Hand-over after the visit to the bench-automation customer.

They build small indexing tables and feeders, and lose position when a load jams. They want a two-phase hybrid stepper motor with a built-in optical encoder, so that their driver can close the loop. Volume is 20,000 a year.

**Performance**
- 1.8° steps at 4 A a phase, from their driver's 24 to 48 V current-regulated bridges.
- 1.2 N m holding, 0.9 N m running slowly, speeds up to 1000 rpm. It may hold at full current for hours.
- Encoder: 1000 lines a turn, 5 V, differential A and B, no index.

**Shaft and loads**
- 6.35 mm diameter, 21 mm long from the mounting face, with a flat 5.8 mm across over the last 15 mm.
- It carries a 0.5 kg pulley or coupling, 75 N sideways in any direction at 13.5 mm from the mounting face, and 15 N along the shaft either way.

**Mounting**
- NEMA 23: 57.15 mm square flange, 38.1 mm pilot 1.6 mm high, four holes on a 47.14 mm square. They use M4 screws, with nuts behind the flange.

**Room**
- A panel stands 85 mm behind the mounting face. Nothing may reach it, cable bends included.
- Motors stand side by side, so three sides must stay within the flange's square. On the fourth side the motor may reach 45 mm from the shaft's axis, cables not counted.
- At most 950 g without cables.

**Connections**
- Separate power and feedback cables, about 6 mm thick, ending in keyed crimp plugs: four-way at 4.2 mm pitch and six-way at 3 mm pitch.
- The frame needs a point for the machine's earthing lead.

**Environment**
- Indoors, dry, some dust: IP40. Insulation class B, tested at 500 V.

## Design

**What the loads ask for**

At the rotor's rim, 17.4 mm from the axis, 1.2 N m is 69 N. The side load acts 21.25 mm in front of the front bearing's middle, and the bearings stand 40.5 mm apart. The front one therefore carries 75 × 61.75 / 40.5 = 114 N and the rear one 39 N. The pulley's 5 N weight is small beside that. Long holding at full current makes heat the main duty.

**Torque from a short rotor**

A step of 1.8° at four steps a tooth pitch needs 50 rotor teeth. I use two toothed cores, half a pitch apart, with an axially magnetised NdFeB ring of 30 by 2 mm between them. The stator has eight poles of six teeth.

Each core has 26 sheets of 0.5 mm. Over both cores the rim's area is π × 34.85 × 26 = 2,850 mm², so 69 N is a shear of 24 kPa. I estimate 1.25 N m holding, still to be tested. With 24 sheets a core it would scale to 1.15 N m, which is too little. Doubling the cores would add 26 mm and run into the panel.

That torque depends on an air gap of 0.075 mm, and the gap decides how the motor is put together.

**Holding a 0.075 mm gap**

The simple way is to let the four tie screws line up the end bells. Their 2.68 mm shanks lie in 3.2 mm holes, so a bell could shift 0.26 mm and the rotor would rub. Instead each bell has a turned spigot of 34.99 mm that enters the stator's honed 35 mm bore and bears on three sheets. It is cut in one chucking with its bearing seat. The tie screws only clamp, with about 1 kN each at 0.6 N m.

The spigots end 0.7 mm short of the rotor. The stator stack, and the two cores together, are gauged to length within 0.25 mm to keep that clearance.

**Shaft, bearings and end play**

The shaft is 303 stainless with a collar. The rear core stops on the collar's front and the rear 608 bearing on its back. That bearing's outer ring stands on a shoulder in the rear bell, so neither stack's length moves the shaft against the encoder. The stator's length only shifts the shaft's 21 mm by up to 0.25 mm.

The shaft widens from 6.35 to 8 mm behind the mounting face. Where the 6.35 mm section ends, 0.3 mm behind the face, bending is 75 × 13.8 / 25.1 = 41 MPa. With 24 MPa of torsion that makes about 58 MPa, well below yield. The bending reverses every turn, but 303's fatigue limit is about 240 MPa, over five times as much. The bearings' static rating of about 1.4 kN is ample for 114 N. With the 47 N preload, their 3.3 kN dynamic rating still gives over 100,000 hours at 1000 rpm.

A wave washer in front loads both bearings with 47 N. A 15 N pull doesn't overcome it, and a push goes straight to the rear shoulder. A fixed shoulder in front of the washer would not do: the stator and the cores may each be 0.25 mm off in length, and the washer is flat after 0.15 mm. So an M22 × 0.5 ring is run in until the washer is flat, turned back 0.3 of a turn, which is 0.15 mm, and locked.

**Winding and heat**

Each pole carries 23 turns of 0.65 mm copper. Four coils of 94 mm a turn make 8.6 m, or 0.46 ohm a phase with the crossovers. At 4 A both phases give 2 × 4² × 0.46 = 15 W cold, and up to a third more once the copper is hot. It leaves through the stack and the flange.

Moulded PA6-GF30 insulators, pushed in from each end, line the slots 0.9 mm thick. Neighbouring coils leave 3.2 mm for the winding needle. A small termination board on the rear insulator joins the coil ends to the power cores, 2.7 mm over the end turns.

**Encoder behind the rear bearing**

A reflective disc on a hub faces a reader on a board screwed to the rear bell. The reader works from 0.5 to 1 mm, and I set 0.75 mm with a feeler strip. The hub stands 0.5 mm clear of the shaft's shoulder, so it can be moved to suit. If a hard pull lays the wave washer flat, the gap closes to 0.6 mm and the reader still works.

**Cables that turn away from the panel**

Cables leaving straight back would start at 74.5 mm and need about 25 mm to bend, which passes the 85 mm limit. I lead them forward under a hood on the free side. The jackets pass 0.8 mm above the stator.

A jaw in the hood and a ridge on the rear bell each bite 0.5 mm into both jackets to take the pull; the force at which they slip is to be tested. A slit grommet in front of them keeps dust out. The power cores turn down through the rear bell, and the signal cores pass a notch in the encoder housing.

**Processes at 20,000 a year**

- Bells, encoder housing and hood are die-cast in A380, with draft on their walls. Machining is left to the mounting face, joints, bores, holes, threads, the hood's seat and the housing's notch. It follows painting, so all these come out bare.
- Some 1.3 million stator sheets and a million rotor sheets a year justify progressive dies. Stator sheets are each turned a quarter on the last and welded in the corner scallops. Rotor sheets lock by pressed dimples, and the finished rim is ground on the shaft's journals.
- Shaft, spacer, preload ring and disc hub are turned. The tie screws are headed and rolled to a special 48 mm length. They and the M3 × 22 housing screws share four tapped holes in the rear bell, with 6 and 4.5 mm of engagement and 1 mm between their tips.
- Bearings, magnet, wave washer, code disc, plugs and the other screws are bought.

**Assembly and service**

The stator is stacked, welded, painted, linished bare on its rear face, honed, insulated and wound, and its termination board is staked on. It goes onto the rear bell with the power cable led out, then the rotor is lowered in. The front bell, tie screws and preload setting follow, and the rotor is magnetised in the closed motor. Encoder board, hub, encoder plug and housing come next, then grommet and hood.

The encoder can be reached by taking off the hood and the housing. The motor proper is not meant to be opened, as it was magnetised closed.

**Check against the brief**

- Step angle: met, 360 / (50 × 4) = 1.8°.
- Holding torque 1.2 N m: to be tested. The estimate is only 4% above the target, and the smaller rotor asked for below lowers it, so more sheets must make that good.
- 0.9 N m running slowly: missed by estimate, as full steps leave 1.25 / √2 = 0.88 N m. The added sheets must bring holding to 1.28 N m.
- 1000 rpm: to be tested. At 1000 rpm the phase frequency is 833 Hz, and an estimated 1.4 mH then needs about 29 V at 4 A, besides the back-EMF. On 24 V the current, and so the torque, will fall. The customer must still tell us the torque needed there, and the turns must be worked out to suit.
- Encoder: 1000 lines met, with A and B through a 5 V differential line driver. The reader's pads and ratings must be checked against its data sheet before boards are ordered.
- Shaft loads: strength met for shaft and bearings. Rotor clearance is missed in the worst case. With play, run-out, heat and magnetic pull all at their worst I estimate 0.002 mm left, and the side load bends the shaft by about 0.003 mm between its bearings, so the rotor could just touch. How many motors come near that is to be tested. This is the design's tightest point, and the price of the small gap. The rotor must be ground 0.02 mm smaller in diameter, which leaves 0.002 - 0.003 + 0.010 = 0.009 mm; the torque lost must be worked out and won back with more sheets, at 1 mm of length for one more in each core. The model below doesn't have the smaller rotor yet, and that holds up its release.
- NEMA 23 face: met. The pilot is 38.08 mm, the holes are 5.1 mm, and the scallops leave 4.6 mm round each hole's centre for an M4 nut, which needs 4.05 mm.
- Shaft end: met, 6.35 by 21 mm with the 5.8 mm flat over 15 mm. In front of the mounting face, the widening to 8 mm would keep a pulley off the first 2.6 mm. It therefore ends 0.3 mm behind the face, which is more than the 0.25 mm that the stator's length can shift it. The shaft reaches its full 8 mm inside the preload ring, which keeps the 0.7 mm gap there.
- Length: met, 76.9 of 85 mm to the earth screw's head, which leaves 8 mm for the lead's lug.
- Sides: met, 56.8 of 57.15 mm over the castings' draft, and 40.9 of 45 mm to the hood's top.
- Mass: met by estimate. The pieces add up to about 800 g, and I allow 820 of the 950 g.
- Cables and plugs: met, with 6.2 mm jackets and both keyed plugs.
- Earthing: the point is there, an M3 screw on the housing's back. Paint would cut it off from the rest of the frame, so the lug's seat is masked, and so are the seats of the housing, tie and hood screws, which carry the earth from part to part. Their threads are cut after painting. The tie screws run clear of the stack and its sheets are coated, so its rear face is linished to bare steel and stands on the rear bell's joint face, which is turned after painting. Continuity from the screw to the rest of the frame is to be tested.
- IP40: to be tested. The gap round the shaft is 0.7 mm and the bearings are shielded, but there is no shaft seal.
- Class B and 500 V: to be tested. At full current I expect about 95 °C at the rear bell, close under the encoder, so cables, reader and encoder plug need grades above that. The JST GH plug and socket miss this, as they are rated to only 85 °C. A pair of a higher grade must be chosen, and its pads and room on the encoder board worked out, or a trial must show that this pair stays cool enough. The model still has the JST GH pair, which holds up its release too. Metal that hot also burns a hand that reaches in to clear a jam, so a hot-surface sign 14 mm wide is printed on the hood's flat top, and a sheet packed with each motor, not in the model yet, must tell the customer to fit a perforated guard over the motors. They must be asked whether one fits; until they answer, the hazard stays open. The heat must be tested with one on, between neighbours at full current.
- 20,000 a year: not shown yet. The processes suit it, but the cycle times of winding, honing and grinding must be worked out; tooling is not costed.

design.py (build123d, millimetres) builds the pieces and their assembly, and ends with product, the parts list, where each made piece names the folder of its shop programs. Its other words: bodies: what moves as one, the first standing still; joins: how the copies of a body hold; joints: a tree, each at 0 in the pose drawn; flexible: thin and springy; cables: drawn only; order: each copy with the way it comes from, and how far; show: about six seconds of the product at work; stands: false if it is held, hung or bolted down; mounted: what a wall, door or bench holds; set: formed after fitting; in_place: wound, tied or threaded where it sits; yearly: how many are made in a year; spec: the ratings, loads, sizes and flows of such a product; drives: what moves each axis; tools: tool points with their payload; tolerances: datums, sizes and fits that matter, by piece. Part 1 of 2:

FILE: design.py
"""NEMA 23 two-phase hybrid stepper, 1.8 degrees, 4 A, 1.2 N m, with a 1000-line optical encoder.

The shaft points along -y and the mounting face is y = 0. A station is a distance behind that face.
Pieces that lie on the motor's axis are built about their own z, with their own y upward.
"""

from functools import cache
from math import atan2, cos, degrees, hypot, radians, sin, tan

from build123d import *


# Mounting face: NEMA 23
FLANGE, FLANGE_T, FLANGE_R = 57.15, 4.8, 2.7
MOUNT_PITCH, MOUNT_D, MOUNT_MOUTH_D, MOUNT_CORED_D = 47.14, 5.1, 6, 4.6
PILOT_D, PILOT_H, PILOT_PLAY = 38.1, 1.6, 0.02
RELIEF_D, RELIEF_DEPTH = 48, 0.3
RECESS_D, RECESS_FLOOR_D, RECESS_DEPTH = 28.2, 25.8, 1
AXIS_Z = FLANGE / 2

# Outline shared by the bells, the stack and the encoder housing
FRAME, SCALLOP, SCALLOP_R, EAR_R = 56.4, 18.7, 5, 2.2
BELL_L, HOUSING_L = 11.5, 18.5
TIE_X, TIE_Y, TIE_HOLE_D = -16, 25.6, 3.2  # repeats every quarter turn, seen from the shaft end
POCKET_W, POCKET_OUT, POCKET_DEPTH = 6.8, 0.3, 2.5
LEDGE_R, LEDGE_DEPTH = 3.3, 1
TIE_SCREW, HOUSING_SCREW, HOOD_SCREW, BOARD_SCREW = (3, 48), (3, 22), (2, 8), (2.5, 6)  # lengths
TIE_SHANK_D, TIE_THREAD_L = 2.68, 10
TIE_HEAD_H = 2  # as low as a JIS B 1111 pan head, so that it stays behind the mounting face
HOOD_WASHER_D, HOOD_WASHER_BORE, HOOD_WASHER_T = 5, 2.2, 0.5  # DIN 137

# Die castings
STOCK, LEAD_IN = 0.5, 0.3
DRAFT, BODY_DRAFT, CORE_DRAFT = 1.5, 1, 3
PARTING_BAND, CAST_R, BLEND_R = 0.9, 0.6, 0.5
ROOM, ROOM_R, ROOM_DEPTH = 51.8, 1.5, 8.6  # octagon for the end turns, across flats
BOSS_D, RING_BORE, RING_D = 26.4, 32.4, 37  # bearing boss and register ring
SPIGOT_H, SPIGOT_RELIEF = 1.8, 0.3  # bears in three sheets; its root radius lies behind the joint face
SHOULDER_D, SHOULDER_DEPTH, SHAFT_HOLE_D = 18, 0.7, 8.8  # behind the rear bearing; the hole is wider than the journal
LIP_D, LIP_W, LIP_H = 50.7, 1.6, 1.2  # centres the housing
WINDOW_W, WINDOW_FLOOR = 26, 19.2  # keeps the rear bell clear of the termination board and its joints
SLOT_W, SLOT_FLOOR, NOTCH_W, NOTCH_L, NOTCH_R = 14, 23, 12, 9.5, 3.2  # ways for the cores
HOUSING_ROOM, HOUSING_FLOOR = 51, 2
EARTH_X = 25  # the screw on the housing's back, at half height, takes the machine's earthing lead
EARTH_SCREW, EARTH_THREAD_L, EARTH_DRILL_D, EARTH_DRILL_L, EARTH_BOSS_R, EARTH_BOSS_L = (3, 6), 7.5, 2.5, 9.5, 2.8, 11

# Stator
SHEET_T, STATOR_SHEETS = 0.5, 66
STACK_L = STATOR_SHEETS * SHEET_T
INDEX_R, WELD_R, WELD_Y = 0.5, 0.6, 23.7
POLES, POLE_TEETH, TOOTH_PITCH, BORE_D = 8, 6, 6.9, 35
TOOTH_W, TOOTH_H, TOOTH_ROOT_GAP = 0.9, 0.75, 0.6
NECK_W, NECK_START, SHOE_R, YOKE, SLOT_R = 5, 19.85, 19.2, 50, 1
POLE_ANGLE = 360 / POLES
SHOE_ANGLE = (POLE_TEETH - 1) * TOOTH_PITCH / 2 + degrees(TOOTH_W / BORE_D)

# Insulators and winding
LINER_T, LINER_PLAY, LINER_DRAFT, LINER_L = 0.9, 0.05, 0.5, STACK_L / 2 - 0.1
INSULATOR_RIM, RIM_H, POLE_LIP_T, POLE_LIP_H, MOUTH_W = 50.3, 3, 0.95, 5.6, 2.4
POST_R, POST_T, POST_W, LEAD_NOTCH_W = 25.75, 1.4, 2.8, 7  # the posts stand in the rim's corners, beyond the needle's tip
STUD_D, STUD_HEAD_D, STUD_HEAD_H, REST_W = 1.2, 2.3, 0.55, 6
COPPER_D, WIRE_D, WIRE_PITCH, TURNS = 0.65, 0.68, 0.71, 23  # bare and enamelled; 0.46 ohm a phase
LAYERS, ROWS = 5, 5  # neighbouring coils leave 3.2 for a needle of 1.8
# (layer, row) in the order of winding; row 0 is next to the shoe, and the last place is the finish lead's
PLACES = [(layer, row) for layer in range(LAYERS) for row in range(ROWS)[::1 if layer % 2 else -1]][:TURNS + 1]
HANDS = (1, 1, -1, -1) * 2  # winding sense, pole by pole from +x, seen from the rear
COIL_W, COIL_L, COIL_R, COIL_START = 7.15, STACK_L + 2.4, 0.7, 20.4  # the coil's window, and its distance from the axis
CROSSING_ANGLE, CROSSING_R = 16, 2  # where a turn steps over to its next place
CROSSING_L = WIRE_PITCH / tan(radians(CROSSING_ANGLE))
COIL_BUILD = LAYERS * WIRE_PITCH
HALF_L, HALF_W = COIL_L / 2 - COIL_R, COIL_W / 2 - COIL_R  # the centres of the turns' bends
START_ACROSS = HALF_W - 0.5

# Rotor
AIR_GAP, ROTOR_TEETH, ROTOR_TOOTH_H, CORE_SHEETS = 0.075, 50, 1.1, 26
ROTOR_D = BORE_D - 2 * AIR_GAP  # ground to js6, within 0.01 of run-out to the journals
CORE_BORE, CORE_L = 8.5, CORE_SHEETS * SHEET_T
DIMPLES, DIMPLE_D, DIMPLE_H, DIMPLE_R = 5, 2, 0.25, 11
DIMPLE_GRIP = 0.02  # each peg is so much wider than the pit of the next sheet
MAGNET_D, MAGNET_BORE, MAGNET_T = 30, 8.8, 2
SPACER_D, SPACER_BORE, SPACER_L, SPACER_CHAMFER = 11.5, 8.05, 2.75, 0.8  # the shaft's collar is as wide and as long
BEARING_BORE, BEARING_D, BEARING_W, INNER_RING_D, BALL_D = 8, 22, 7, 12.5, 3.97  # 608ZZ
SEAT_D, SPIGOT_D = BEARING_D + 0.01, BORE_D - 0.01  # the outer rings slide in their seats; the spigot enters the stator
SEAT_BAND, JOURNAL_BAND = [-0.007, 0.006], [-0.004, 0.002]  # IT6 just over the outer ring, and k5, from the sizes as drawn
WASHER_D, WASHER_BORE, WASHER_T, WASHER_WAVES = 21.5, 16, 0.3, 3  # 105 N/mm
WASHER_FREE, WASHER_FITTED = 0.9, 0.45  # 47 N; a pull on the shaft lays it flat after 0.15, at 1250 MPa, and it springs back

# Shaft: NEMA 23 output end, 1/4 inch with a flat
SHAFT_D, SHAFT_L, SHAFT_TIP_D, SHAFT_TIP_L = 6.35, 21, 5.9, 1.3
ROOT_L, ROOT_BLEND, ROOT_R = -2.1, 1.8, 2.5  # the shaft widens behind the mounting face, inside the preload ring
FLAT_ACROSS, FLAT_L, SHAFT_TURN = 5.8, 15, 155
JOURNAL_D, CORE_SEAT_D = BEARING_BORE + 0.005, CORE_BORE + 0.08  # k5, and a press seat that is ground over its knurl
SHANK_D, UNDERCUT_W, UNDERCUT_DEPTH = 7.6, 1, 0.2  # the shank's end keeps the disc off the reader; an undercut at each shoulder
STUB_D, STUB_PLAY, STUB_FLAT, STUB_FLAT_L = 5, 0.01, 0.4, 6  # carries the code disc
CENTRE_DEPTH = 1.6  # centre hole in the stub

# Preload ring: M22 x 0.5
RING_THREAD, RING_PITCH, RING_CHAMFER, RING_HOLE_D = 22, 0.5, 0.9, 9.4
RING_LEAD, RING_NOSE_L = 0.35, 0.7  # its nose reaches past the bell's thread, so the washer lies in the plain seat
PIN_HOLE_D, PIN_MOUTH_D, PIN_HOLE_R, PIN_HOLE_DEPTH, RING_TURN = 3.4, 3.7, 7.1, 2, 129
THREAD_MOUTH_D = 22.6

# Hood, grommet and cables
HOOD_W, HOOD_L, HOOD_H, HOOD_TOP_W = 29, 29.9, 13, 17
HOOD_SIDE_H, HOOD_FRONT_H, HOOD_TOP_FROM, HOOD_TOP_TO = 4.7, 8, 2.7, 22.8
HOOD_SCREW_X, HOOD_SCREW_YS, HOOD_POCKET_R, HOOD_FLOOR = 11.3, (5, 21.1), 2.65, 4.5
HOOD_NICK_L, HOOD_NICK_H, HOOD_NICK_DEPTH = 2.8, 0.6, 0.7
HOOD_WALL, HOOD_BOSS_R, HOOD_HOLE_D = 1.8, 4.1, 2.5
HOOD_SEAT, HOOD_SEAT_W = 27.9, HOOD_W + 0.4
CABLE_D, CABLE_PITCH, CABLE_H = 6.2, 7, 4.2  # grommet and clamp hold both jackets 0.8 clear of the stack
GROMMET_W, GROMMET_H, GROMMET_R, GROMMET_L, GROMMET_SQUEEZE = 14.9, 7.9, 3.6, 5.4, 0.05
GROMMET_BORE, GROMMET_SLIT = CABLE_D - 0.7, 0.8  # slit underneath, so that it goes over the laid cables
BEAD_W, BEAD_FROM, BEAD_L, BEAD_H = 9, 2.2, 1.7, 1.2
# Cable clamp behind the grommet: the hood's jaw and the rear bell's ridge each press CLAMP_BITE into both jackets
CLAMP_FROM, CLAMP_TO, CLAMP_BITE, JAW_W, JAW_R, RIDGE_W, LAND_W = 6, 7.5, 0.5, 14.2, 3.2, 12, 13.4
JAW_H, RIDGE_H = CABLE_H + CABLE_D / 2 - CLAMP_BITE, CABLE_H - CABLE_D / 2 + CLAMP_BITE
POWER_CORE_D, SIGNAL_CORE_D = 1.4, 0.9  # 0.5 and 0.14 mm2

# Termination board
TERMINAL_T, TERMINAL_W, TERMINAL_ACROSS, TERMINAL_FLOOR, STUD_HOLE_D = 1, 24.6, 50.4, 19.6, 1.3
TERMINAL_H = 7.5  # 2.7 over the end turns; the joints are trimmed to 1.2 on either face and sealed with insulating varnish
PAD_Y, PAD_PITCH = 22.6, 2.6
LEAD_PADS = {name: ((k - 1.5) * PAD_PITCH, PAD_Y) for k, name in enumerate(("A-", "B-", "B+", "A+"))}
COIL_PADS = {name: (side * x, y) for phase, x, y in (("A", 6.5, PAD_Y), ("B", 9.3, 21.1)) for name, side in ((phase + "-", -1), (phase + "+", 1))}

# Encoder
BOARD_D, BOARD_T, BOARD_TOP, BOARD_HOLE_D = 48, 1.6, 22, 2.7
BOARD_SCREW_R, BOARD_SCREW_ANGLES, STANDOFF_D, STANDOFF_H = 21, (45, 135, 270), 6, 2
COLLAR_D, COLLAR_H = 12.4, 3.2
TRACK_R, READER_H, READER_GAP = 12.7, 1.1, 0.75  # 1000 lines at 318 to the inch; the reader works from 0.5 to 1
HUB_SLACK = 0.5  # between hub and shank, for setting the gap
DISC_D, DISC_BORE, DISC_T = 30, 8, 0.3
HUB_D, HUB_L, HUB_FLANGE_D, HUB_FLANGE_T, HUB_PILOT_L, SET_SCREW_Z = 13, 6.6, 18, 1.2, 0.5, 3.6
HUB_PILOT_D, SET_SCREW = DISC_BORE - 0.04, (3, 4)
SOCKET_W, SOCKET_L, SOCKET_H, SOCKET_Y, SOCKET_PITCH = 10.75, 4.05, 4.25, 17, 1.25  # JST GH, six ways
PLUG_W, PLUG_H, PLUG_Z, PLUG_IN, PLUG_OUT = 8.75, 2.6, 0.6, 3.2, 2.5

# Cable plugs: Molex Mini-Fit Jr and Micro-Fit; columns, pitch, body length, nose length
POWER_PLUG, FEEDBACK_PLUG = (2, 4.2, 10, 9.6), (3, 3, 7.4, 6.6)

# Stations
STACK_END = BELL_L + STACK_L
BODY_END = STACK_END + BELL_L
ROTOR_START = BELL_L + (STACK_L - 2 * CORE_L - MAGNET_T) / 2
MAGNET_START = ROTOR_START + CORE_L
ROTOR_END = MAGNET_START + MAGNET_T + CORE_L
CORE_SEAT_FROM, CORE_SEAT_LEAD = ROTOR_START - 0.25, 0.45
FRONT_BEARING, REAR_BEARING = ROTOR_START - SPACER_L - BEARING_W, ROTOR_END + SPACER_L
SEAT_DEPTH = REAR_BEARING + BEARING_W - STACK_END
RING_T = FRONT_BEARING - WASHER_FITTED
JOURNAL_END = REAR_BEARING + BEARING_W + 0.5
BOARD_START = BODY_END + STANDOFF_H
DISC_START = BOARD_START + BOARD_T + READER_H + READER_GAP
HUB_START = DISC_START + DISC_T
STUB_START, SHAFT_END = HUB_START - HUB_PILOT_L - HUB_SLACK, HUB_START + HUB_L + 0.5
HOOD_START = BODY_END + HOUSING_L - HOOD_L

# Heights in the bells, from the face that meets the stack
FRONT_PARTING, REAR_PARTING = BELL_L - FLANGE_T, BELL_L - PARTING_BAND
RING_TIP, CORED_R = -SPIGOT_H, SEAT_D / 2 - 0.4
RECESS_FLOOR = BELL_L + PILOT_H - RECESS_DEPTH
THREAD_END = BELL_L - RING_T + RING_NOSE_L
RIDGE_FROM, RIDGE_TO = HOOD_START + CLAMP_FROM - STACK_END, HOOD_START + CLAMP_TO - STACK_END

BASE = (Align.CENTER, Align.CENTER, Align.MIN)
HANG = (Align.CENTER, Align.CENTER, Align.MAX)


def polar(radius, angle):
    return radius * cos(radians(angle)), radius * sin(radians(angle))


def turned(point, angle):
    return polar(hypot(*point), degrees(atan2(point[1], point[0])) + angle)


def lean(height, angle):
    return height * tan(radians(angle))


def mirrored(points):
    return [(-x, y) for x, y in points]


MOUNTS = [turned((MOUNT_PITCH / 2, MOUNT_PITCH / 2), 90 * k) for k in range(4)]
TIES = [turned((TIE_X, TIE_Y), 90 * k) for k in range(4)]
BOARD_SCREWS = [polar(BOARD_SCREW_R, angle) for angle in BOARD_SCREW_ANGLES]
STUDS = [polar(POST_R, 90 + side * POLE_ANGLE / 2) for side in (-1, 1)]
HOOD_SCREWS = [(side * HOOD_SCREW_X, y) for y in HOOD_SCREW_YS for side in (-1, 1)]
REAR_HOOD_Z, HOUSING_HOOD_Z = HOOD_START + HOOD_SCREW_YS[0] - STACK_END, HOOD_START + HOOD_SCREW_YS[1] - BODY_END


# ---------------------------------------------------------------- outlines


def rounded_outline(corners, z=0):
    """A closed sketch at height z through corners (x, y, radius)."""
    with BuildSketch(Plane.XY.offset(z)) as outline:
        Polygon(*[c[:2] for c in corners], align=None)
        for radius in sorted({c[2] for c in corners} - {0}):
            spots = [c[:2] for c in corners if c[2] == radius]
            fillet([v for v in outline.vertices() if any(hypot(v.X - x, v.Y - y) < 1e-4 for x, y in spots)], radius)
    return outline.sketch


def revolved_section(points):
    """A half section through (radius, z) or (radius, z, corner radius), to be revolved about z."""
    with BuildSketch(Plane.XZ) as section:
        add(rounded_outline([(*point, 0)[:3] for point in points]))
    return section.sketch


def frame_corners(grow=0):
    """The square with scalloped corners, which leave room for the mounting screws."""
    side, step = FRAME / 2 + grow, SCALLOP + grow
    quarter = [(side, step, EAR_R + grow), (step, step, SCALLOP_R - grow), (step, side, EAR_R + grow)]
    return [(*turned(c[:2], 90 * k), c[2]) for k in range(4) for c in quarter]


def octagon_corners(across, radius):
    return [(*polar(across / 2 / cos(radians(POLE_ANGLE / 2)), POLE_ANGLE * (k + 0.5)), radius) for k in range(POLES)]


def tooth_gap(radius, angle, pitch, depth):
    """The gap between two teeth, about its middle angle; a negative depth goes toward the axis."""
    mouth = pitch / 2 - degrees(TOOTH_W / 2 / radius)
    root = degrees(TOOTH_ROOT_GAP / 2 / (radius + depth))
    return [polar(radius, angle - mouth), polar(radius + depth, angle - root), polar(radius + depth, angle + root), polar(radius, angle + mouth)]


def pole_face(bore):
    """The six teeth of the pole on +x, from one tip of its shoe to the other."""
    gaps = [p for k in range(POLE_TEETH - 1) for p in tooth_gap(bore / 2, (k + 1 - POLE_TEETH / 2) * TOOTH_PITCH, TOOTH_PITCH, TOOTH_H)]
    return [polar(bore / 2, -SHOE_ANGLE), *gaps, polar(bore / 2, SHOE_ANGLE)]


def rotor_teeth(diameter):
    pitch = 360 / ROTOR_TEETH
    return [p for k in range(ROTOR_TEETH) for p in tooth_gap(diameter / 2, (k + 0.5) * pitch, pitch, -ROTOR_TOOTH_H)]


SHOE_TIP = polar(SHOE_R, SHOE_ANGLE)
SHOE_SLOPE = (NECK_START - SHOE_TIP[0]) / (SHOE_TIP[1] - NECK_W / 2)


def shoe_back(across, inset):
    """The point on the back of the +x pole's shoe that lies so far across, on a line inset into the slot."""
    return NECK_START - (across - NECK_W / 2) * SHOE_SLOPE + inset * hypot(1, SHOE_SLOPE), across


def slot_corners(inset=0):
    """The winding slot that follows the pole on +x, drawn inset from the iron."""
    half, neck, yoke = tan(radians(POLE_ANGLE / 2)), NECK_W / 2 + inset, YOKE / 2 - inset
    radius = max(SLOT_R - inset, 0.2)
    middle = shoe_back(0, inset)[0] / (1 + SHOE_SLOPE * half)
    side = [(*shoe_back(neck, inset), radius), (yoke, neck, radius)]
    other = [(*turned((x, -y), POLE_ANGLE), r) for x, y, r in side[::-1]]
    return [(middle, middle * half, 0), *side, (yoke, yoke * half, radius), *other]


# ---------------------------------------------------------------- die castings


def bell_room():
    """The room for the end turns, round the bearing boss and the register ring; both bells have it."""
    spread = lean(ROOM_DEPTH + STOCK, CORE_DRAFT)
    with BuildPart() as room:
        extrude(rounded_outline(octagon_corners(ROOM + 2 * lean(STOCK, CORE_DRAFT), ROOM_R), -STOCK), ROOM_DEPTH + STOCK, taper=CORE_DRAFT)
        fillet(room.edges().group_by(Axis.Z)[-1], CAST_R)
    with BuildPart() as hub:
        groove, foot = ROOM_DEPTH - 1, RING_D / 2 + spread
        revolve(revolved_section([
            (0, -STOCK), (BOSS_D / 2, -STOCK), (BOSS_D / 2 + lean(groove, CORE_DRAFT), groove, CAST_R),
            (RING_BORE / 2 - lean(groove - RING_TIP, CORE_DRAFT), groove, CAST_R), (RING_BORE / 2, RING_TIP),
            (RING_D / 2 - lean(SPIGOT_H, CORE_DRAFT), RING_TIP), (foot, ROOM_DEPTH, CAST_R), (foot + 1, ROOM_DEPTH),
            (foot + 1, ROOM_DEPTH + 0.2), (0, ROOM_DEPTH + 0.2)]), Axis.Z)
    return room.part, hub.part


@cache
def front_bell_casting():
    """The front bell as it leaves the die, with stock on the faces that are turned."""
    room, hub = bell_room()
    top, relief, pilot = BELL_L + STOCK, BELL_L - RELIEF_DEPTH, BELL_L + PILOT_H
    with BuildPart() as bell:
        # Flange and body, drafted both ways from the flange's back
        with BuildSketch(Plane.XY.offset(FRONT_PARTING)):
            RectangleRounded(FLANGE, FLANGE, FLANGE_R)
        extrude(amount=FLANGE_T + STOCK, taper=DRAFT)
        extrude(rounded_outline(frame_corners(lean(FRONT_PARTING, DRAFT)), FRONT_PARTING), -FRONT_PARTING - STOCK, taper=DRAFT)
        add(room, mode=Mode.SUBTRACT)
        add(hub)
        # Relief ring, pilot and the recess in it
        revolve(revolved_section([(0, relief), (RELIEF_D / 2 - 0.1, relief), (RELIEF_D / 2 + 0.15, top), (0, top)]), Axis.Z, mode=Mode.SUBTRACT)
        revolve(revolved_section([
            (0, relief), (PILOT_D / 2 + STOCK + 0.2, relief), (PILOT_D / 2 + STOCK, pilot), (RECESS_D / 2, pilot, BLEND_R),
            (RECESS_FLOOR_D / 2, RECESS_FLOOR, BLEND_R), (0, RECESS_FLOOR)]), Axis.Z)
        # Cored bore
        with Locations((0, 0, -STOCK)):
            Cone(CORED_R, CORED_R - lean(RECESS_FLOOR + STOCK, 2), RECESS_FLOOR + STOCK, align=BASE, mode=Mode.SUBTRACT)
        # Mounting holes, cored from the face
        with Locations((0, 0, FRONT_PARTING)), Locations(*MOUNTS):
            mouth = MOUNT_MOUTH_D + (MOUNT_MOUTH_D - MOUNT_CORED_D) * STOCK / FLANGE_T
            Cone(MOUNT_CORED_D / 2, mouth / 2, FLANGE_T + STOCK, align=BASE, mode=Mode.SUBTRACT)
        # Pockets for the tie screws' heads, open to the edge
        with BuildSketch(Plane.XY.offset(BELL_L - POCKET_DEPTH)):
            with PolarLocations(0, 4), Locations((TIE_X, TIE_Y + POCKET_OUT + POCKET_W / 2)):
                SlotCenterToCenter(POCKET_W, POCKET_W, rotation=90)
        extrude(amount=POCKET_DEPTH + STOCK, taper=-CORE_DRAFT, mode=Mode.SUBTRACT)
    return bell.part


def register_section():
    """What is turned off a bell to leave its joint face and the spigot that enters the stator's bore."""
    spigot = SPIGOT_D / 2
    return revolved_section([
        (0, 0), (BOSS_D / 2 + 1.5, 0), (BOSS_D / 2 + 1.5, -SPIGOT_H), (spigot - LEAD_IN, -SPIGOT_H), (spigot, LEAD_IN - SPIGOT_H),
        (spigot, SPIGOT_RELIEF), (RING_D / 2 + 1, SPIGOT_RELIEF), (RING_D / 2 + 1, 0), (FLANGE, 0), (FLANGE, -3), (0, -3)])


def make_front_bell():
    pilot, relief = BELL_L + PILOT_H, BELL_L - RELIEF_DEPTH
    pilot_r, mouth = (PILOT_D - PILOT_PLAY) / 2, (THREAD_MOUTH_D - RING_THREAD) / 2
    with BuildPart() as bell:
        add(front_bell_casting())
        revolve(register_section(), Axis.Z, mode=Mode.SUBTRACT)
        # Mounting face and pilot
        revolve(revolved_section([
            (pilot_r - LEAD_IN, pilot), (pilot_r, pilot - LEAD_IN), (pilot_r, relief), (PILOT_D / 2 + 1.5, relief), (PILOT_D / 2 + 1.5, BELL_L),
            (FLANGE, BELL_L), (FLANGE, pilot)]), Axis.Z, mode=Mode.SUBTRACT)
        # Bearing seat, and the thread for the preload ring in front of it
        revolve(revolved_section([
            (0, 0), (SEAT_D / 2 + LEAD_IN, 0), (SEAT_D / 2, LEAD_IN), (SEAT_D / 2, THREAD_END), (RING_THREAD / 2, THREAD_END),
            (RING_THREAD / 2, RECESS_FLOOR - mouth), (THREAD_MOUTH_D / 2, RECESS_FLOOR), (0, RECESS_FLOOR)]), Axis.Z, mode=Mode.SUBTRACT)
        with Locations(*TIES):
            Cylinder(TIE_HOLE_D / 2, BELL_L - POCKET_DEPTH, align=BASE, mode=Mode.SUBTRACT)
        # NEMA 23 mounting holes, drilled to size
        with Locations((0, 0, FRONT_PARTING)), Locations(*MOUNTS):
            Cylinder(MOUNT_D / 2, FLANGE_T, align=BASE, mode=Mode.SUBTRACT)
    return bell.part


def terminal_corners(width, floor, across):
    """The top of an octagon, cut off at both sides and below: the termination board, and the window round it."""
    top = across / 2
    right = [(width / 2, floor, 1), (width / 2, hypot(top, top) - width / 2, 1), (lean(top, POLE_ANGLE / 2), top, ROOM_R)]
    return right + [(-x, y, radius) for x, y, radius in right[::-1]]


def core_slot():
    """The power cores' way up to the hood, behind the cable clamp and open to the rear.."""
    with BuildPart() as slot:
        with BuildSketch(Plane.XY.offset(RIDGE_TO)):
            with Locations((0, SLOT_FLOOR)):
                RectangleRounded(SLOT_W, SLOT_W, 1, align=(Align.CENTER, Align.MIN))
        extrude(amount=BELL_L + STANDOFF_H - RIDGE_TO, taper=-CORE_DRAFT)
    return slot.part


@cache
def rear_bell_casting():
    """The rear bell as it leaves the die."""
    room, hub = bell_room()
    widest = rounded_outline(frame_corners(lean(REAR_PARTING, BODY_DRAFT)), REAR_PARTING)
    core_top = SEAT_DEPTH - 0.4
    with BuildPart() as bell:
        extrude(widest, -REAR_PARTING - STOCK, taper=BODY_DRAFT)
        extrude(widest, PARTING_BAND, taper=CORE_DRAFT)
        add(room, mode=Mode.SUBTRACT)
        add(hub)
        # Lip for the housing; collar and standoffs for the encoder board
        edge = lean(LIP_H, CORE_DRAFT)
        revolve(revolved_section([
            (LIP_D / 2, BELL_L), (LIP_D / 2 - edge, BELL_L + LIP_H - LEAD_IN), (LIP_D / 2 - edge - LEAD_IN, BELL_L + LIP_H),
            (LIP_D / 2 - LIP_W + edge, BELL_L + LIP_H), (LIP_D / 2 - LIP_W, BELL_L)]), Axis.Z)
        revolve(revolved_section([
            (0, BELL_L - 0.2), (COLLAR_D / 2 + 1, BELL_L - 0.2), (COLLAR_D / 2 + 1, BELL_L), (COLLAR_D / 2, BELL_L, CAST_R),
            (COLLAR_D / 2 - lean(COLLAR_H, CORE_DRAFT), BELL_L + COLLAR_H), (0, BELL_L + COLLAR_H)]), Axis.Z)
        with Locations((0, 0, BELL_L)), Locations(*BOARD_SCREWS):
            Cone(STANDOFF_D / 2, STANDOFF_D / 2 - lean(STANDOFF_H, CORE_DRAFT), STANDOFF_H, align=BASE)
        # Cored bearing pocket with its relief, and the shaft's hole
        revolve(revolved_section([
            (0, -STOCK), (CORED_R, -STOCK), (CORED_R - lean(core_top + STOCK, 2), core_top), (SHOULDER_D / 2, core_top),
            (SHOULDER_D / 2 - 0.1, SEAT_DEPTH + SHOULDER_DEPTH), (SHAFT_HOLE_D / 2 + lean(3, CORE_DRAFT), SEAT_DEPTH + SHOULDER_DEPTH),
            (SHAFT_HOLE_D / 2, REAR_PARTING), (SHAFT_HOLE_D / 2 + lean(4, CORE_DRAFT), BELL_L + COLLAR_H), (0, BELL_L + COLLAR_H)]), Axis.Z, mode=Mode.SUBTRACT)
        # Window for the termination board, drafted both ways from the parting
        window = rounded_outline(terminal_corners(WINDOW_W, WINDOW_FLOOR, ROOM - 2 * lean(REAR_PARTING, CORE_DRAFT)), REAR_PARTING)
        extrude(window, ROOM_DEPTH - 1 - REAR_PARTING, taper=-CORE_DRAFT, mode=Mode.SUBTRACT)
        extrude(window, PARTING_BAND + STANDOFF_H, taper=-CORE_DRAFT, mode=Mode.SUBTRACT)
        # Ridge of the cable clamp, on the closed wall that also backs the grommet
        with BuildSketch(Plane.XY.offset(RIDGE_TO)):
            with Locations((0, HOOD_SEAT + RIDGE_H)):
                RectangleRounded(RIDGE_W, 2 * RIDGE_H, 0.5, align=(Align.CENTER, Align.MAX))
        extrude(amount=RIDGE_FROM - RIDGE_TO, taper=2 * CORE_DRAFT)
        add(core_slot(), mode=Mode.SUBTRACT)
    return bell.part


def hood_seat(length, screw_z, land_from=None):
    """What is milled off the top of the rear bell and the housing: the hood's seat and two M2 holes; a land may stay for the clamp's ridge."""
    with BuildPart() as seat:
        with Locations((0, HOOD_SEAT, -1)):
            Box(HOOD_SEAT_W, 2, length + 2, align=(Align.CENTER, Align.MIN, Align.MIN))
        if land_from:
            with Locations((0, HOOD_SEAT, land_from)):
                Box(LAND_W, 2, length, align=(Align.CENTER, Align.MIN, Align.MIN), mode=Mode.SUBTRACT)
        with BuildSketch(Plane.XZ.offset(-HOOD_SEAT)):
            with Locations((-HOOD_SCREW_X, screw_z), (HOOD_SCREW_X, screw_z)):
                Circle(HOOD_SCREW[0] / 2)
        extrude(amount=5.5)
    return seat.part


def make_rear_bell():
    with BuildPart() as bell:
        add(rear_bell_casting())
        revolve(register_section(), Axis.Z, mode=Mode.SUBTRACT)
        # Bearing seat; its shoulder touches the outer ring only
        revolve(revolved_section([(0, 0), (SEAT_D / 2 + LEAD_IN, 0), (SEAT_D / 2, LEAD_IN), (SEAT_D / 2, SEAT_DEPTH), (0, SEAT_DEPTH)]), Axis.Z, mode=Mode.SUBTRACT)
        # M3 through: tie screws enter from the front and housing screws from the back
        with Locations(*mirrored(TIES)):
            Cylinder(TIE_SCREW[0] / 2, BELL_L, align=BASE, mode=Mode.SUBTRACT)
        with Locations((0, 0, BELL_L + STANDOFF_H)), Locations(*BOARD_SCREWS):
            Cylinder(BOARD_SCREW[0] / 2, BELL_L + STANDOFF_H - ROOM_DEPTH, align=HANG, mode=Mode.SUBTRACT)
        add(hood_seat(BELL_L, REAR_HOOD_Z, RIDGE_FROM), mode=Mode.SUBTRACT)
    return bell.part


@cache
def encoder_housing_casting():
    # The room for the encoder, round the earth screw's boss
    with BuildPart() as room:
        extrude(rounded_outline(octagon_corners(HOUSING_ROOM, ROOM_R)), HOUSING_L - HOUSING_FLOOR, taper=2.5)
        fillet(room.edges().group_by(Axis.Z)[-1], 0.7)
        with Locations((EARTH_X, 0, HOUSING_L)):
            Cone(EARTH_BOSS_R, EARTH_BOSS_R + lean(EARTH_BOSS_L, CORE_DRAFT), EARTH_BOSS_L, align=HANG, mode=Mode.SUBTRACT)
    with BuildPart() as housing:
        extrude(rounded_outline(frame_corners(lean(BELL_L, BODY_DRAFT))), HOUSING_L, taper=BODY_DRAFT)
        add(room.part, mode=Mode.SUBTRACT)
        # Ledges for the screw heads
        with BuildSketch(Plane.XY.offset(HOUSING_L - LEDGE_DEPTH)):
            with PolarLocations(0, 4), Locations((-TIE_X + LEDGE_R, TIE_Y + LEDGE_R)):
                RectangleRounded(4 * LEDGE_R, 4 * LEDGE_R, LEDGE_R)
        extrude(amount=LEDGE_DEPTH, taper=-10, mode=Mode.SUBTRACT)
    return housing.part


def make_encoder_housing():
    with BuildPart() as housing:
        add(encoder_housing_casting())
        with Locations(*mirrored(TIES)):
            Cylinder(TIE_HOLE_D / 2, HOUSING_L, align=BASE, mode=Mode.SUBTRACT)
        add(hood_seat(HOUSING_L, HOUSING_HOOD_Z), mode=Mode.SUBTRACT)
        # Blind M3 for the earth screw
        point = lean(EARTH_DRILL_D / 2, 31)
        with Locations((EARTH_X, 0, HOUSING_L)):
            Cylinder(EARTH_SCREW[0] / 2, EARTH_THREAD_L, align=HANG, mode=Mode.SUBTRACT)
            Cylinder(EARTH_DRILL_D / 2, EARTH_DRILL_L - point, align=HANG, mode=Mode.SUBTRACT)
            with Locations((0, 0, -EARTH_DRILL_L)):
                Cone(0, EARTH_DRILL_D / 2, point, align=BASE, mode=Mode.SUBTRACT)
        # Notch for the cores, open to the rim
        with BuildSketch(Plane.XZ.offset(-HOOD_SEAT)):
            RectangleRounded(NOTCH_W, 2 * NOTCH_L, NOTCH_R)
        extrude(amount=4, mode=Mode.SUBTRACT)
    return housing.part


def hood_body(wall, front):
    """The hood's roofed shape, wall inside its skin, from y = front on; z = 0 is its seat."""
    draft = CORE_DRAFT if wall else 2
    side, back, top = HOOD_W / 2 - wall, HOOD_L - wall, HOOD_H - wall
    eave, front_eave, ridge = HOOD_SIDE_H - wall / 3, HOOD_FRONT_H - wall / 3, wall / 2
    with BuildPart() as body:
        with BuildSketch(Plane.XZ):
            right = [(side, 0), (side - lean(eave, draft), eave), (HOOD_TOP_W / 2 - ridge, top)]
            Polygon(*right, *mirrored(right[::-1]), align=None)
        extrude(amount=-HOOD_L)
        with BuildSketch(Plane.YZ):
            brow = [(front + lean(top, draft), top)] if wall else [(HOOD_TOP_FROM, top), (lean(front_eave, DRAFT), front_eave)]
            Polygon((front, 0), (back, 0), (back - lean(eave, draft), eave), (HOOD_TOP_TO - ridge, top), *brow, align=None)
        extrude(amount=HOOD_W, both=True, mode=Mode.INTERSECT)
        fillet(body.edges() - body.edges().group_by(Axis.Z)[0], BLEND_R)
    return body.part


def arch(width, height, radius, y=0):
    """An arch over both cables, so far behind the hood's front."""
    foot, top = width / 2, width / 2 - lean(height, CORE_DRAFT)
    return Plane.XZ.offset(-y) * rounded_outline([(-foot, 0, 0), (foot, 0, 0), (top, height, radius), (-top, height, radius)])


def grommet_bead():
    """The bead on the grommet's top, which the hood's groove holds."""
    with BuildPart() as bead:
        with BuildSketch(Plane.XY.offset(GROMMET_H - 0.8)):
            with Locations((0, BEAD_FROM + BEAD_L / 2)):
                Rectangle(BEAD_W, BEAD_L + 0.2)
        extrude(amount=BEAD_H + 0.8, taper=CORE_DRAFT)
    return bead.part


def hood_screw_slots(z, radius):
    """A round-ended slot at each hood screw, open to the side."""
    with BuildSketch(Plane.XY.offset(z)) as slots:
        with Locations(*[(x * (1 + radius / HOOD_SCREW_X), y) for x, y in HOOD_SCREWS]):
            SlotCenterToCenter(2 * radius, 2 * radius)
    return slots.sketch


def hood_room():
    """The room for the cores between the screw bosses, the arch and groove for the grommet, and the clamp's jaw.."""
    with BuildPart() as room:
        add(hood_body(HOOD_WALL, CLAMP_TO))
        extrude(hood_screw_slots(0, HOOD_BOSS_R), HOOD_H, taper=-CORE_DRAFT, mode=Mode.SUBTRACT)
        extrude(arch(GROMMET_W, GROMMET_H, GROMMET_R), GROMMET_L, dir=(0, 1, 0))
        add(grommet_bead())
        jaw = arch(JAW_W, JAW_H, JAW_R, CLAMP_FROM)
        loft([arch(GROMMET_W, GROMMET_H, GROMMET_R, GROMMET_L), jaw], ruled=True)
        extrude(jaw, CLAMP_TO - CLAMP_FROM + 1, dir=(0, 1, 0))
    return room.part


def make_hood():
    with BuildPart() as hood:
        add(hood_body(0, 0))
        add(hood_room(), mode=Mode.SUBTRACT)
        extrude(hood_screw_slots(HOOD_FLOOR, HOOD_POCKET_R), HOOD_H, taper=-CORE_DRAFT, mode=Mode.SUBTRACT)
        with Locations(*HOOD_SCREWS):
            Cone(HOOD_HOLE_D / 2 + lean(HOOD_FLOOR, CORE_DRAFT), HOOD_HOLE_D / 2, HOOD_FLOOR, align=BASE, mode=Mode.SUBTRACT)
        # Shallow nick in each side wall, over the seam between bell and housing
        with BuildSketch(Plane.YZ.offset(-HOOD_W / 2), Plane.YZ.offset(HOOD_W / 2)):
            with Locations((BODY_END - HOOD_START - 0.5, 0)):
                Trapezoid(HOOD_NICK_L, HOOD_NICK_H, 60, align=(Align.CENTER, Align.MIN))
        extrude(amount=HOOD_NICK_DEPTH, both=True, mode=Mode.SUBTRACT)
    return hood.part


def make_grommet():
    """Drawn as moulded: the hood squeezes it onto the jackets, against the rear bell's wall."""
    with BuildPart() as grommet:
        extrude(arch(GROMMET_W + 2 * GROMMET_SQUEEZE, GROMMET_H + GROMMET_SQUEEZE, GROMMET_R + GROMMET_SQUEEZE), GROMMET_L, dir=(0, 1, 0))
        add(grommet_bead())
        with BuildSketch(Plane.XZ):
            with Locations((0, CABLE_H)), GridLocations(CABLE_PITCH, 0, 2, 1):
                Circle(GROMMET_BORE / 2)
                Rectangle(GROMMET_SLIT, CABLE_H, align=(Align.CENTER, Align.MAX))
        extrude(amount=-GROMMET_L, mode=Mode.SUBTRACT)
    return grommet.part


# ---------------------------------------------------------------- stator


WELD_GROOVES = [turned((-SCALLOP - WELD_R / 2, WELD_Y), 90 * k) for k in range(4)]
INDEX_NOTCH = (-FRAME / 2 - 0.1, 0)


def bore_outline(bore):
    """The toothed bore with the eight slot mouths, which reach into the winding slots."""
    reach = SHOE_R + 0.5
    pole = [polar(reach, -SHOE_ANGLE), *pole_face(bore), polar(reach, SHOE_ANGLE)]
    return [turned(p, k * POLE_ANGLE) for k in range(POLES) for p in pole]


def make_stator_sheet():
    with BuildPart() as sheet:
        with BuildSketch():
            add(rounded_outline(frame_corners()))
            Polygon(*bore_outline(BORE_D), align=None, mode=Mode.SUBTRACT)
            Circle(BORE_D / 2, mode=Mode.SUBTRACT)
            slot = rounded_outline(slot_corners())
            with PolarLocations(0, POLES):
                add(slot, mode=Mode.SUBTRACT)
            with Locations(*TIES, *mirrored(TIES)):
                Circle(TIE_HOLE_D / 2, mode=Mode.SUBTRACT)
            with Locations(*WELD_GROOVES):
                Circle(WELD_R, mode=Mode.SUBTRACT)
            with Locations(INDEX_NOTCH):
                Circle(INDEX_R, mode=Mode.SUBTRACT)
        extrude(amount=SHEET_T)
    return sheet.part


@cache
def insulator_window():
    """The room for wire in one slot, with its mouth, over the insulator's whole height."""
    inset, top = LINER_PLAY + LINER_T, TERMINAL_H
    with BuildPart() as window:
        loft([rounded_outline(slot_corners(inset - lean(z, LINER_DRAFT)), z) for z in (-LINER_L, top)], ruled=True)
        with BuildSketch(Plane.XY.offset(top)):
            with Locations(Location((*polar(SHOE_R + 0.2, POLE_ANGLE / 2), 0), POLE_ANGLE / 2)):
                Rectangle(3, MOUTH_W + 2 * lean(top + LINER_L, LINER_DRAFT))
        extrude(amount=-top - LINER_L, taper=LINER_DRAFT)
    return window.part


@cache
def insulator_liner():
    """The outside of one slot's liner."""
    with BuildPart() as liner:
        loft([rounded_outline(slot_corners(LINER_PLAY - lean(z, LINER_DRAFT)), z) for z in (-LINER_L, 0)], ruled=True)
    return liner.part


@cache
def insulator_shell():
    """Lines half the length of all eight slots."""
    with BuildPart() as lip:
        tip, inner = SHOE_TIP[1] + 0.5, COIL_START - POLE_LIP_T
        half = [(COIL_START, tip), shoe_back(tip, -0.1), (inner, (shoe_back(0, -0.1)[0] - inner) / SHOE_SLOPE)]
        extrude(rounded_outline([(x, y, 0) for x, y in half] + [(x, -y, 0) for x, y in half[::-1]]), POLE_LIP_H, dir=(0, 0, 1), taper=LINER_DRAFT)
    with BuildPart() as shell:
        # End plate with its rim
        extrude(rounded_outline(octagon_corners(INSULATOR_RIM, SLOT_R)), RIM_H, taper=LINER_DRAFT)
        extrude(rounded_outline(octagon_corners(YOKE - 2 * LINER_T - 0.2, 0.2), LINER_T), RIM_H, taper=-LINER_DRAFT, mode=Mode.SUBTRACT)
        Cylinder(COIL_START - 0.1, RIM_H, align=BASE, mode=Mode.SUBTRACT)
        # Slot liners and pole lips, opened for the wire
        with PolarLocations(0, POLES):
            add(insulator_liner())
            add(lip.part)
            add(insulator_window(), mode=Mode.SUBTRACT)
    return shell.part


def make_front_insulator():
    with BuildPart() as insulator:
        add(insulator_shell())
    return insulator.part


def corner_post(height):
    """Rises from the outer corner of the slot on +x; its back follows the rim."""
    front, back = POST_R - POST_T / 2, POST_R + POST_T / 2
    side = [(front, POST_W / 2 - 0.4, 0.2), (back - lean(POST_W / 2, POLE_ANGLE / 2), POST_W / 2, 0.2)]
    with BuildPart() as post:
        extrude(rounded_outline([*((x, -y, r) for x, y, r in side), (back, 0, 0.5), *side[::-1]], height), -height - LINER_L, taper=-LINER_DRAFT)
    return post.part


def rear_insulator(staked):
    """With a post in each corner for the crossovers and a notch at each pole for its start lead.
    The two top posts, with their studs, and a rest on the top pole's lip carry the board clear of the winding."""
    post, board_post = corner_post(POLE_LIP_H), corner_post(TERMINAL_H)
    with BuildPart() as insulator:
        add(insulator_shell())
        with PolarLocations(0, POLES - 2, 90 + 1.5 * POLE_ANGLE, 360 - 2 * POLE_ANGLE):
            add(post)
        with PolarLocations(0, 2, 90 - POLE_ANGLE / 2, 2 * POLE_ANGLE):
            add(board_post)
        with BuildSketch(Plane.XY.offset(POLE_LIP_H)):
            with Locations((0, COIL_START - POLE_LIP_T / 2)):
                Rectangle(REST_W, POLE_LIP_T - 2 * lean(POLE_LIP_H, LINER_DRAFT))
        extrude(amount=TERMINAL_H - POLE_LIP_H, taper=LINER_DRAFT)
        with BuildSketch(Plane.XY.offset(LINER_T)):
            with PolarLocations(YOKE / 2, POLES):
                Rectangle(4, LEAD_NOTCH_W)
        extrude(amount=RIM_H, taper=-LINER_DRAFT, mode=Mode.SUBTRACT)
        with Locations((0, 0, TERMINAL_H)), Locations(*STUDS):
            Cylinder(STUD_D / 2, TERMINAL_T + (0 if staked else STUD_HEAD_H * (STUD_HEAD_D / STUD_D) ** 2), align=BASE)
            if staked:
                with Locations((0, 0, TERMINAL_T)):
                    Cylinder(STUD_HEAD_D / 2, STUD_HEAD_H, align=BASE)
    return insulator.part


def make_rear_insulator():
    return rear_insulator(staked=True)


def coil_corners(hand):
    """The wire's course round its pole as (point, bend radius); hand -1 is the mirror image. Each turn steps to its next
    place after the turn ahead of it has made room. Both ends lie at +x, the rear: the start by the yoke, the finish by the shoe."""
    def spot(layer, row):
        return COIL_R + (layer + 0.5) * WIRE_PITCH, (row + 0.5) * WIRE_PITCH

    radius, z = spot(*PLACES[0])
    corners = [(HALF_L + radius, START_ACROSS, z, 0)]
    for (layer, row), (next_layer, next_row) in zip(PLACES, PLACES[1:]):
        radius, z = spot(layer, row)
        quarters = ((1, -1), (1, 1), (-1, 1), (-1, -1))[len(corners) == 1:]
        corners += [(u * (HALF_L + radius), v * (HALF_W + radius), z, radius) for u, v in quarters]
        x = 1 - HALF_L + (2 * (LAYERS - layer) - 1 - (next_layer > layer)) * CROSSING_L
        corners.append((x, -HALF_W - radius, z, CROSSING_R))
        radius, z = spot(next_layer, next_row)
        corners.append((x + CROSSING_L, -HALF_W - radius, z, CROSSING_R))
    corners.append((HALF_L, -HALF_W - radius, z, 0))
    return [(Vector(x, hand * y, z), radius) for x, y, z, radius in corners]


def winding(hand):
    """23 turns in five layers."""
    corners = coil_corners(hand)
    course, last = [], corners[0][0]
    for (before, _), (corner, radius), (after, _) in zip(corners, corners[1:], corners[2:]):
        coming, going = (corner - before).normalized(), (after - corner).normalized()
        tangent = lean(radius, coming.get_angle(going) / 2)
        start, end = corner - coming * tangent, corner + going * tangent
        course += [Edge.make_line(last, start), Edge.make_tangent_arc(start, coming, end)]
        last = end
    with BuildPart() as coil:
        with BuildSketch(Plane(corners[0][0], z_dir=(0, hand, 0))):
            Circle(WIRE_D / 2)
        sweep(path=Wire([*course, Edge.make_line(last, corners[-1][0])]))
    return coil.part


def make_coil():
    return winding(1)


def make_reverse_coil():
    return winding(-1)


def terminal_board_outline():
    return rounded_outline(terminal_corners(TERMINAL_W, TERMINAL_FLOOR, TERMINAL_ACROSS))


def make_termination_board():
    """Joins the four coil ends to the power cable.."""
    with BuildPart() as board:
        extrude(terminal_board_outline(), TERMINAL_T)
        with Locations(*STUDS):
            Cylinder(STUD_HOLE_D / 2, TERMINAL_T, align=BASE, mode=Mode.SUBTRACT)
    return board.part


# ---------------------------------------------------------------- rotor


def make_rotor_sheet():
    """Half-sheared dimples, pressed peg into pit, lock each sheet to the next and keep their teeth in line.."""
    with BuildPart() as sheet:
        with BuildSketch():
            Polygon(*rotor_teeth(ROTOR_D), align=None)
            Circle(CORE_BORE / 2, mode=Mode.SUBTRACT)
        extrude(amount=SHEET_T)
        with PolarLocations(DIMPLE_R, DIMPLES):
            Cylinder((DIMPLE_D + DIMPLE_GRIP) / 2, SHEET_T + DIMPLE_H, align=BASE)
            Cylinder(DIMPLE_D / 2, DIMPLE_H, align=BASE, mode=Mode.SUBTRACT)
    return sheet.part


def make_shaft():
    """z = 0 is the mounting face; both flats face +y. The cores stop on the collar's front, the rear bearing on its back."""
    journal, seat, collar, shank, stub = JOURNAL_D / 2, CORE_SEAT_D / 2, SPACER_D / 2, SHANK_D / 2, (STUB_D - STUB_PLAY) / 2
    with BuildPart() as shaft:
        with BuildSketch(Plane.XZ):
            with BuildLine():
                Polyline(
                    (journal, ROOT_L), (journal, -CORE_SEAT_FROM), (seat, -CORE_SEAT_FROM - CORE_SEAT_LEAD), (seat, -ROTOR_END),
                    (collar, -ROTOR_END), (collar, -REAR_BEARING), (journal, -REAR_BEARING), (journal, LEAD_IN - JOURNAL_END), (shank, -JOURNAL_END),
                    (shank, LEAD_IN - STUB_START), (shank - LEAD_IN, -STUB_START), (stub, -STUB_START), (stub, LEAD_IN - SHAFT_END),
                    (stub - LEAD_IN, -SHAFT_END), (lean(CENTRE_DEPTH, 30), -SHAFT_END), (0, CENTRE_DEPTH - SHAFT_END), (0, SHAFT_L), (SHAFT_TIP_D / 2, SHAFT_L),
                    (SHAFT_D / 2, SHAFT_L - SHAFT_TIP_L), (SHAFT_D / 2, ROOT_L + ROOT_BLEND))
                RadiusArc((SHAFT_D / 2, ROOT_L + ROOT_BLEND), (journal, ROOT_L), -ROOT_R)
            make_face()
            with Locations((seat, UNDERCUT_W - ROTOR_END), (journal, -REAR_BEARING), (stub, -STUB_START)):
                Rectangle(2 * UNDERCUT_DEPTH, UNDERCUT_W, align=(Align.CENTER, Align.MAX), mode=Mode.SUBTRACT)
        revolve(axis=Axis.Z)
        with Locations((0, FLAT_ACROSS - SHAFT_D / 2, SHAFT_L)):
            Box(SHAFT_D, 2, FLAT_L, align=(Align.CENTER, Align.MIN, Align.MAX), mode=Mode.SUBTRACT)
        with Locations((0, STUB_D / 2 - STUB_FLAT, -SHAFT_END)):  # for the hub's set screw
            Box(STUB_D, 2, STUB_FLAT_L, align=(Align.CENTER, Align.MIN, Align.MIN), mode=Mode.SUBTRACT)
    return shaft.part


def ring(outside, bore, length, edge=0):
    with BuildPart() as plain:
        with BuildSketch():
            Circle(outside / 2)
            Circle(bore / 2, mode=Mode.SUBTRACT)
        extrude(amount=length)
        if edge:
            chamfer(plain.edges().filter_by(GeomType.CIRCLE), edge)
    return plain.part

def make_spacer():
    """Stands between the front core and its bearing's inner ring."""
    with BuildPart() as spacer:
        add(ring(SPACER_D, SPACER_BORE, SPACER_L))
        chamfer(spacer.edges().filter_by(GeomType.CIRCLE).group_by(SortBy.RADIUS)[0].sort_by(Axis.Z)[0], SPACER_CHAMFER)
    return spacer.part


def make_magnet():
    return ring(MAGNET_D, MAGNET_BORE, MAGNET_T, 0.2)


def make_bearing_inner_ring():
    """With its raceway.."""
    with BuildPart() as inner:
        add(ring(INNER_RING_D, BEARING_BORE, BEARING_W))
        with Locations((0, 0, BEARING_W / 2)):
            Torus((BEARING_D + BEARING_BORE) / 4, BALL_D / 2 + 0.01, mode=Mode.SUBTRACT)
    return inner.part


def make_bearing_outer_ring():
    """With its balls and shields.."""
    with BuildPart() as outer:
        add(ring(BEARING_D, INNER_RING_D + 0.5, BEARING_W))
        chamfer(outer.edges().filter_by(GeomType.CIRCLE).group_by(SortBy.RADIUS)[-1], LEAD_IN)
        with Locations((0, 0, BEARING_W / 2)):
            Torus((BEARING_D + BEARING_BORE) / 4, BALL_D / 2)
    return outer.part


def make_wave_washer():
    """Drawn at its free height, about z = 0.."""
    wave = (WASHER_FREE - WASHER_T) / 2
    rims = [Edge.make_spline([(*polar(d / 2, a), wave * cos(radians(WASHER_WAVES * a)) - WASHER_T / 2) for a in range(0, 360, 10)], periodic=True)
            for d in (WASHER_BORE, WASHER_D)]
    with BuildPart() as washer:
        extrude(Face.make_surface_from_curves(*rims), WASHER_T, dir=(0, 0, 1))
    return washer.part


def make_preload_ring():
    """Screws into the front bell and presses the wave washer on the bearing. A pin spanner runs it in until the washer
    is flat, then 0.3 of a turn back, whatever the stacks' lengths."""
    outside, inside = RING_THREAD / 2, RING_HOLE_D / 2
    with BuildPart() as nut:
        revolve(revolved_section([
            (inside, 0), (outside - RING_LEAD, 0), (outside, RING_NOSE_L), (outside, RING_T - RING_CHAMFER), (outside - RING_CHAMFER, RING_T),
            (inside + LEAD_IN, RING_T), (inside, RING_T - LEAD_IN)]), Axis.Z)
        with Locations((0, 0, RING_T)), PolarLocations(PIN_HOLE_R, 2):
            CounterSinkHole(PIN_HOLE_D / 2, PIN_MOUTH_D / 2, PIN_HOLE_DEPTH, 90)
    return nut.part


# ---------------------------------------------------------------- encoder


def make_disc_hub():
    """z = 0 is the face that the disc is bonded to; the set screw stands on +y. It is pushed on until the disc meets a feeler strip on the reader, and locked there."""
    bore, pilot = STUB_D / 2, HUB_PILOT_D / 2
    with BuildPart() as hub:
        revolve(revolved_section([
            (bore, -HUB_PILOT_L), (pilot, -HUB_PILOT_L), (pilot, 0), (HUB_FLANGE_D / 2, 0), (HUB_FLANGE_D / 2, HUB_FLANGE_T), (HUB_D / 2, HUB_FLANGE_T),
            (HUB_D / 2, HUB_L - LEAD_IN), (HUB_D / 2 - LEAD_IN, HUB_L), (bore, HUB_L)]), Axis.Z)
        chamfer(hub.edges().filter_by(GeomType.CIRCLE).group_by(SortBy.RADIUS)[0], LEAD_IN)
        with BuildSketch(Plane.XZ):
            with Locations((0, SET_SCREW_Z)):
                Circle(SET_SCREW[0] / 2)
        extrude(amount=-HUB_D, mode=Mode.SUBTRACT)
    return hub.part


def make_code_disc():
    return ring(DISC_D, DISC_BORE, DISC_T)


def encoder_board_outline():
    with BuildSketch() as outline:
        Circle(BOARD_D / 2)
        with Locations((0, BOARD_TOP)):
            Rectangle(BOARD_D, BOARD_D, align=(Align.CENTER, Align.MIN), mode=Mode.SUBTRACT)
        Circle(COLLAR_D / 2, mode=Mode.SUBTRACT)
    return outline.sketch


def make_encoder_board():
    """Carries the reflective reader, the line driver and the socket on the side that faces the disc."""
    with BuildPart() as board:
        extrude(encoder_board_outline(), BOARD_T)
        with Locations(*BOARD_SCREWS):
            Cylinder(BOARD_HOLE_D / 2, BOARD_T, align=BASE, mode=Mode.SUBTRACT)
    return board.part


def make_encoder_socket():
    """Stands on z = 0 and opens toward +y."""
    with BuildPart() as socket:
        Box(SOCKET_W, SOCKET_L, SOCKET_H, align=(Align.CENTER, Align.MIN, Align.MIN))
        with Locations((0, SOCKET_L, PLUG_Z)):
            Box(PLUG_W, PLUG_IN, PLUG_H, align=(Align.CENTER, Align.MAX, Align.MIN), mode=Mode.SUBTRACT)
            with Locations((0, 0, PLUG_H)):  # keyway
                Box(3, PLUG_IN, 0.5, align=(Align.CENTER, Align.MAX, Align.MIN), mode=Mode.SUBTRACT)
    return socket.part


def make_encoder_plug():
    """In the socket's coordinates."""
    with BuildPart() as plug:
        with Locations((0, SOCKET_L - PLUG_IN, PLUG_Z)):
            Box(PLUG_W, PLUG_IN + PLUG_OUT, PLUG_H, align=(Align.CENTER, Align.MIN, Align.MIN))
            with Locations((0, 0, PLUG_H)):  # key
                Box(3, PLUG_IN + PLUG_OUT, 0.5, align=(Align.CENTER, Align.MIN, Align.MIN))
    return plug.part


# ---------------------------------------------------------------- plugs and screws


def cable_plug(columns, pitch, body, nose):
    """A two-row crimp housing with a latch, lying on z = 0."""
    wide, high = columns * pitch + 1, 2 * pitch + 1
    with BuildPart() as plug:
        Box(body, wide, high, align=(Align.MIN, Align.CENTER, Align.MIN))
        with BuildSketch(Plane.YZ.offset(body)):
            with Locations((0, high / 2)), GridLocations(pitch, pitch, columns, 2):
                RectangleRounded(pitch - 0.6, pitch - 0.6, 0.4)
                Rectangle(pitch / 2.5, pitch / 2.5, mode=Mode.SUBTRACT)
        extrude(amount=nose)
        with BuildSketch(Plane.XZ):
            Polygon((body - 3, high), (body - 1, high), (body - 1, high + 1.2), (body + nose - 3, high + 1.2), (body + nose - 3, high + 0.4),
                    (body + nose - 1, high + 2.1), (1, high + 2.1), (1, high + 1.2), (body - 3, high + 1.2), align=None)
        extrude(amount=pitch / 2.5, both=True)
    return plug.part


def make_power_plug():
    return cable_plug(*POWER_PLUG)


def make_feedback_plug():
    return cable_plug(*FEEDBACK_PLUG)


def pan_head(d, height=None):
    """ISO 7045, unless a height is given: the head's diameter and height, and the span, width and depth of its cross."""
    head_d, head_h = {2: (4, 1.6), 2.5: (5, 2.1), 3: (5.6, 2.4)}[d]
    head_h = height or head_h
    return head_d, head_h, 0.52 * head_d, d / 4, head_h / 2


def cross_outline(span, width):
    return [turned(p, 90 * k) for k in range(4) for p in ((span / 2, -width / 2), (span / 2, width / 2), (width / 2, width / 2))]


def pan_head_profile(d, height=None):
    """From under the head, round its rim and crown, into the cone of its recess."""
    head_d, head_h, span, _, depth = pan_head(d, height)
    return [(head_d / 2, 0), (head_d / 2, 0.45 * head_h), (0.43 * head_d, 0.78 * head_h), (span / 2 + 0.2, head_h), (0.3 * span, head_h), (d / 6, head_h - depth), (0, 0.35 * head_h)]


def pan_screw(d, length, shank_d=None, thread_l=None, height=None):
    """Pan head with cross recess, bearing on z = 0; a plain shank may lie between head and thread."""
    _, head_h, span, width, depth = pan_head(d, height)
    head, tip = pan_head_profile(d, height), 0.12 * d
    shank = [(d / 2, thread_l - length), (shank_d / 2, thread_l - length), (shank_d / 2, 0)] if shank_d else [(d / 2, 0)]
    with BuildPart() as screw:
        with BuildSketch(Plane.XZ):
            with BuildLine():
                Polyline((0, -length), (d / 2 - tip, -length), (d / 2, tip - length), *shank, *head[:2])
                ThreePointArc(*head[1:4])
                Polyline(*head[3:], (0, -length))
            make_face()
        revolve(axis=Axis.Z)
        with BuildSketch(Plane.XY.offset(head_h)):
            Polygon(*cross_outline(span, width), align=None)
        extrude(amount=-depth, mode=Mode.SUBTRACT)
    return screw.part


def make_tie_screw():
    """Of a special length, so that it leaves the housing screws their share of the thread."""
    return pan_screw(*TIE_SCREW, TIE_SHANK_D, TIE_THREAD_L, TIE_HEAD_H)


def make_housing_screw():
    return pan_screw(*HOUSING_SCREW)


def make_hood_screw():
    return pan_screw(*HOOD_SCREW)


def make_hood_washer():
    return ring(HOOD_WASHER_D, HOOD_WASHER_BORE, HOOD_WASHER_T)


def make_board_screw():
    return pan_screw(*BOARD_SCREW)


def make_earth_screw():
    return pan_screw(*EARTH_SCREW)
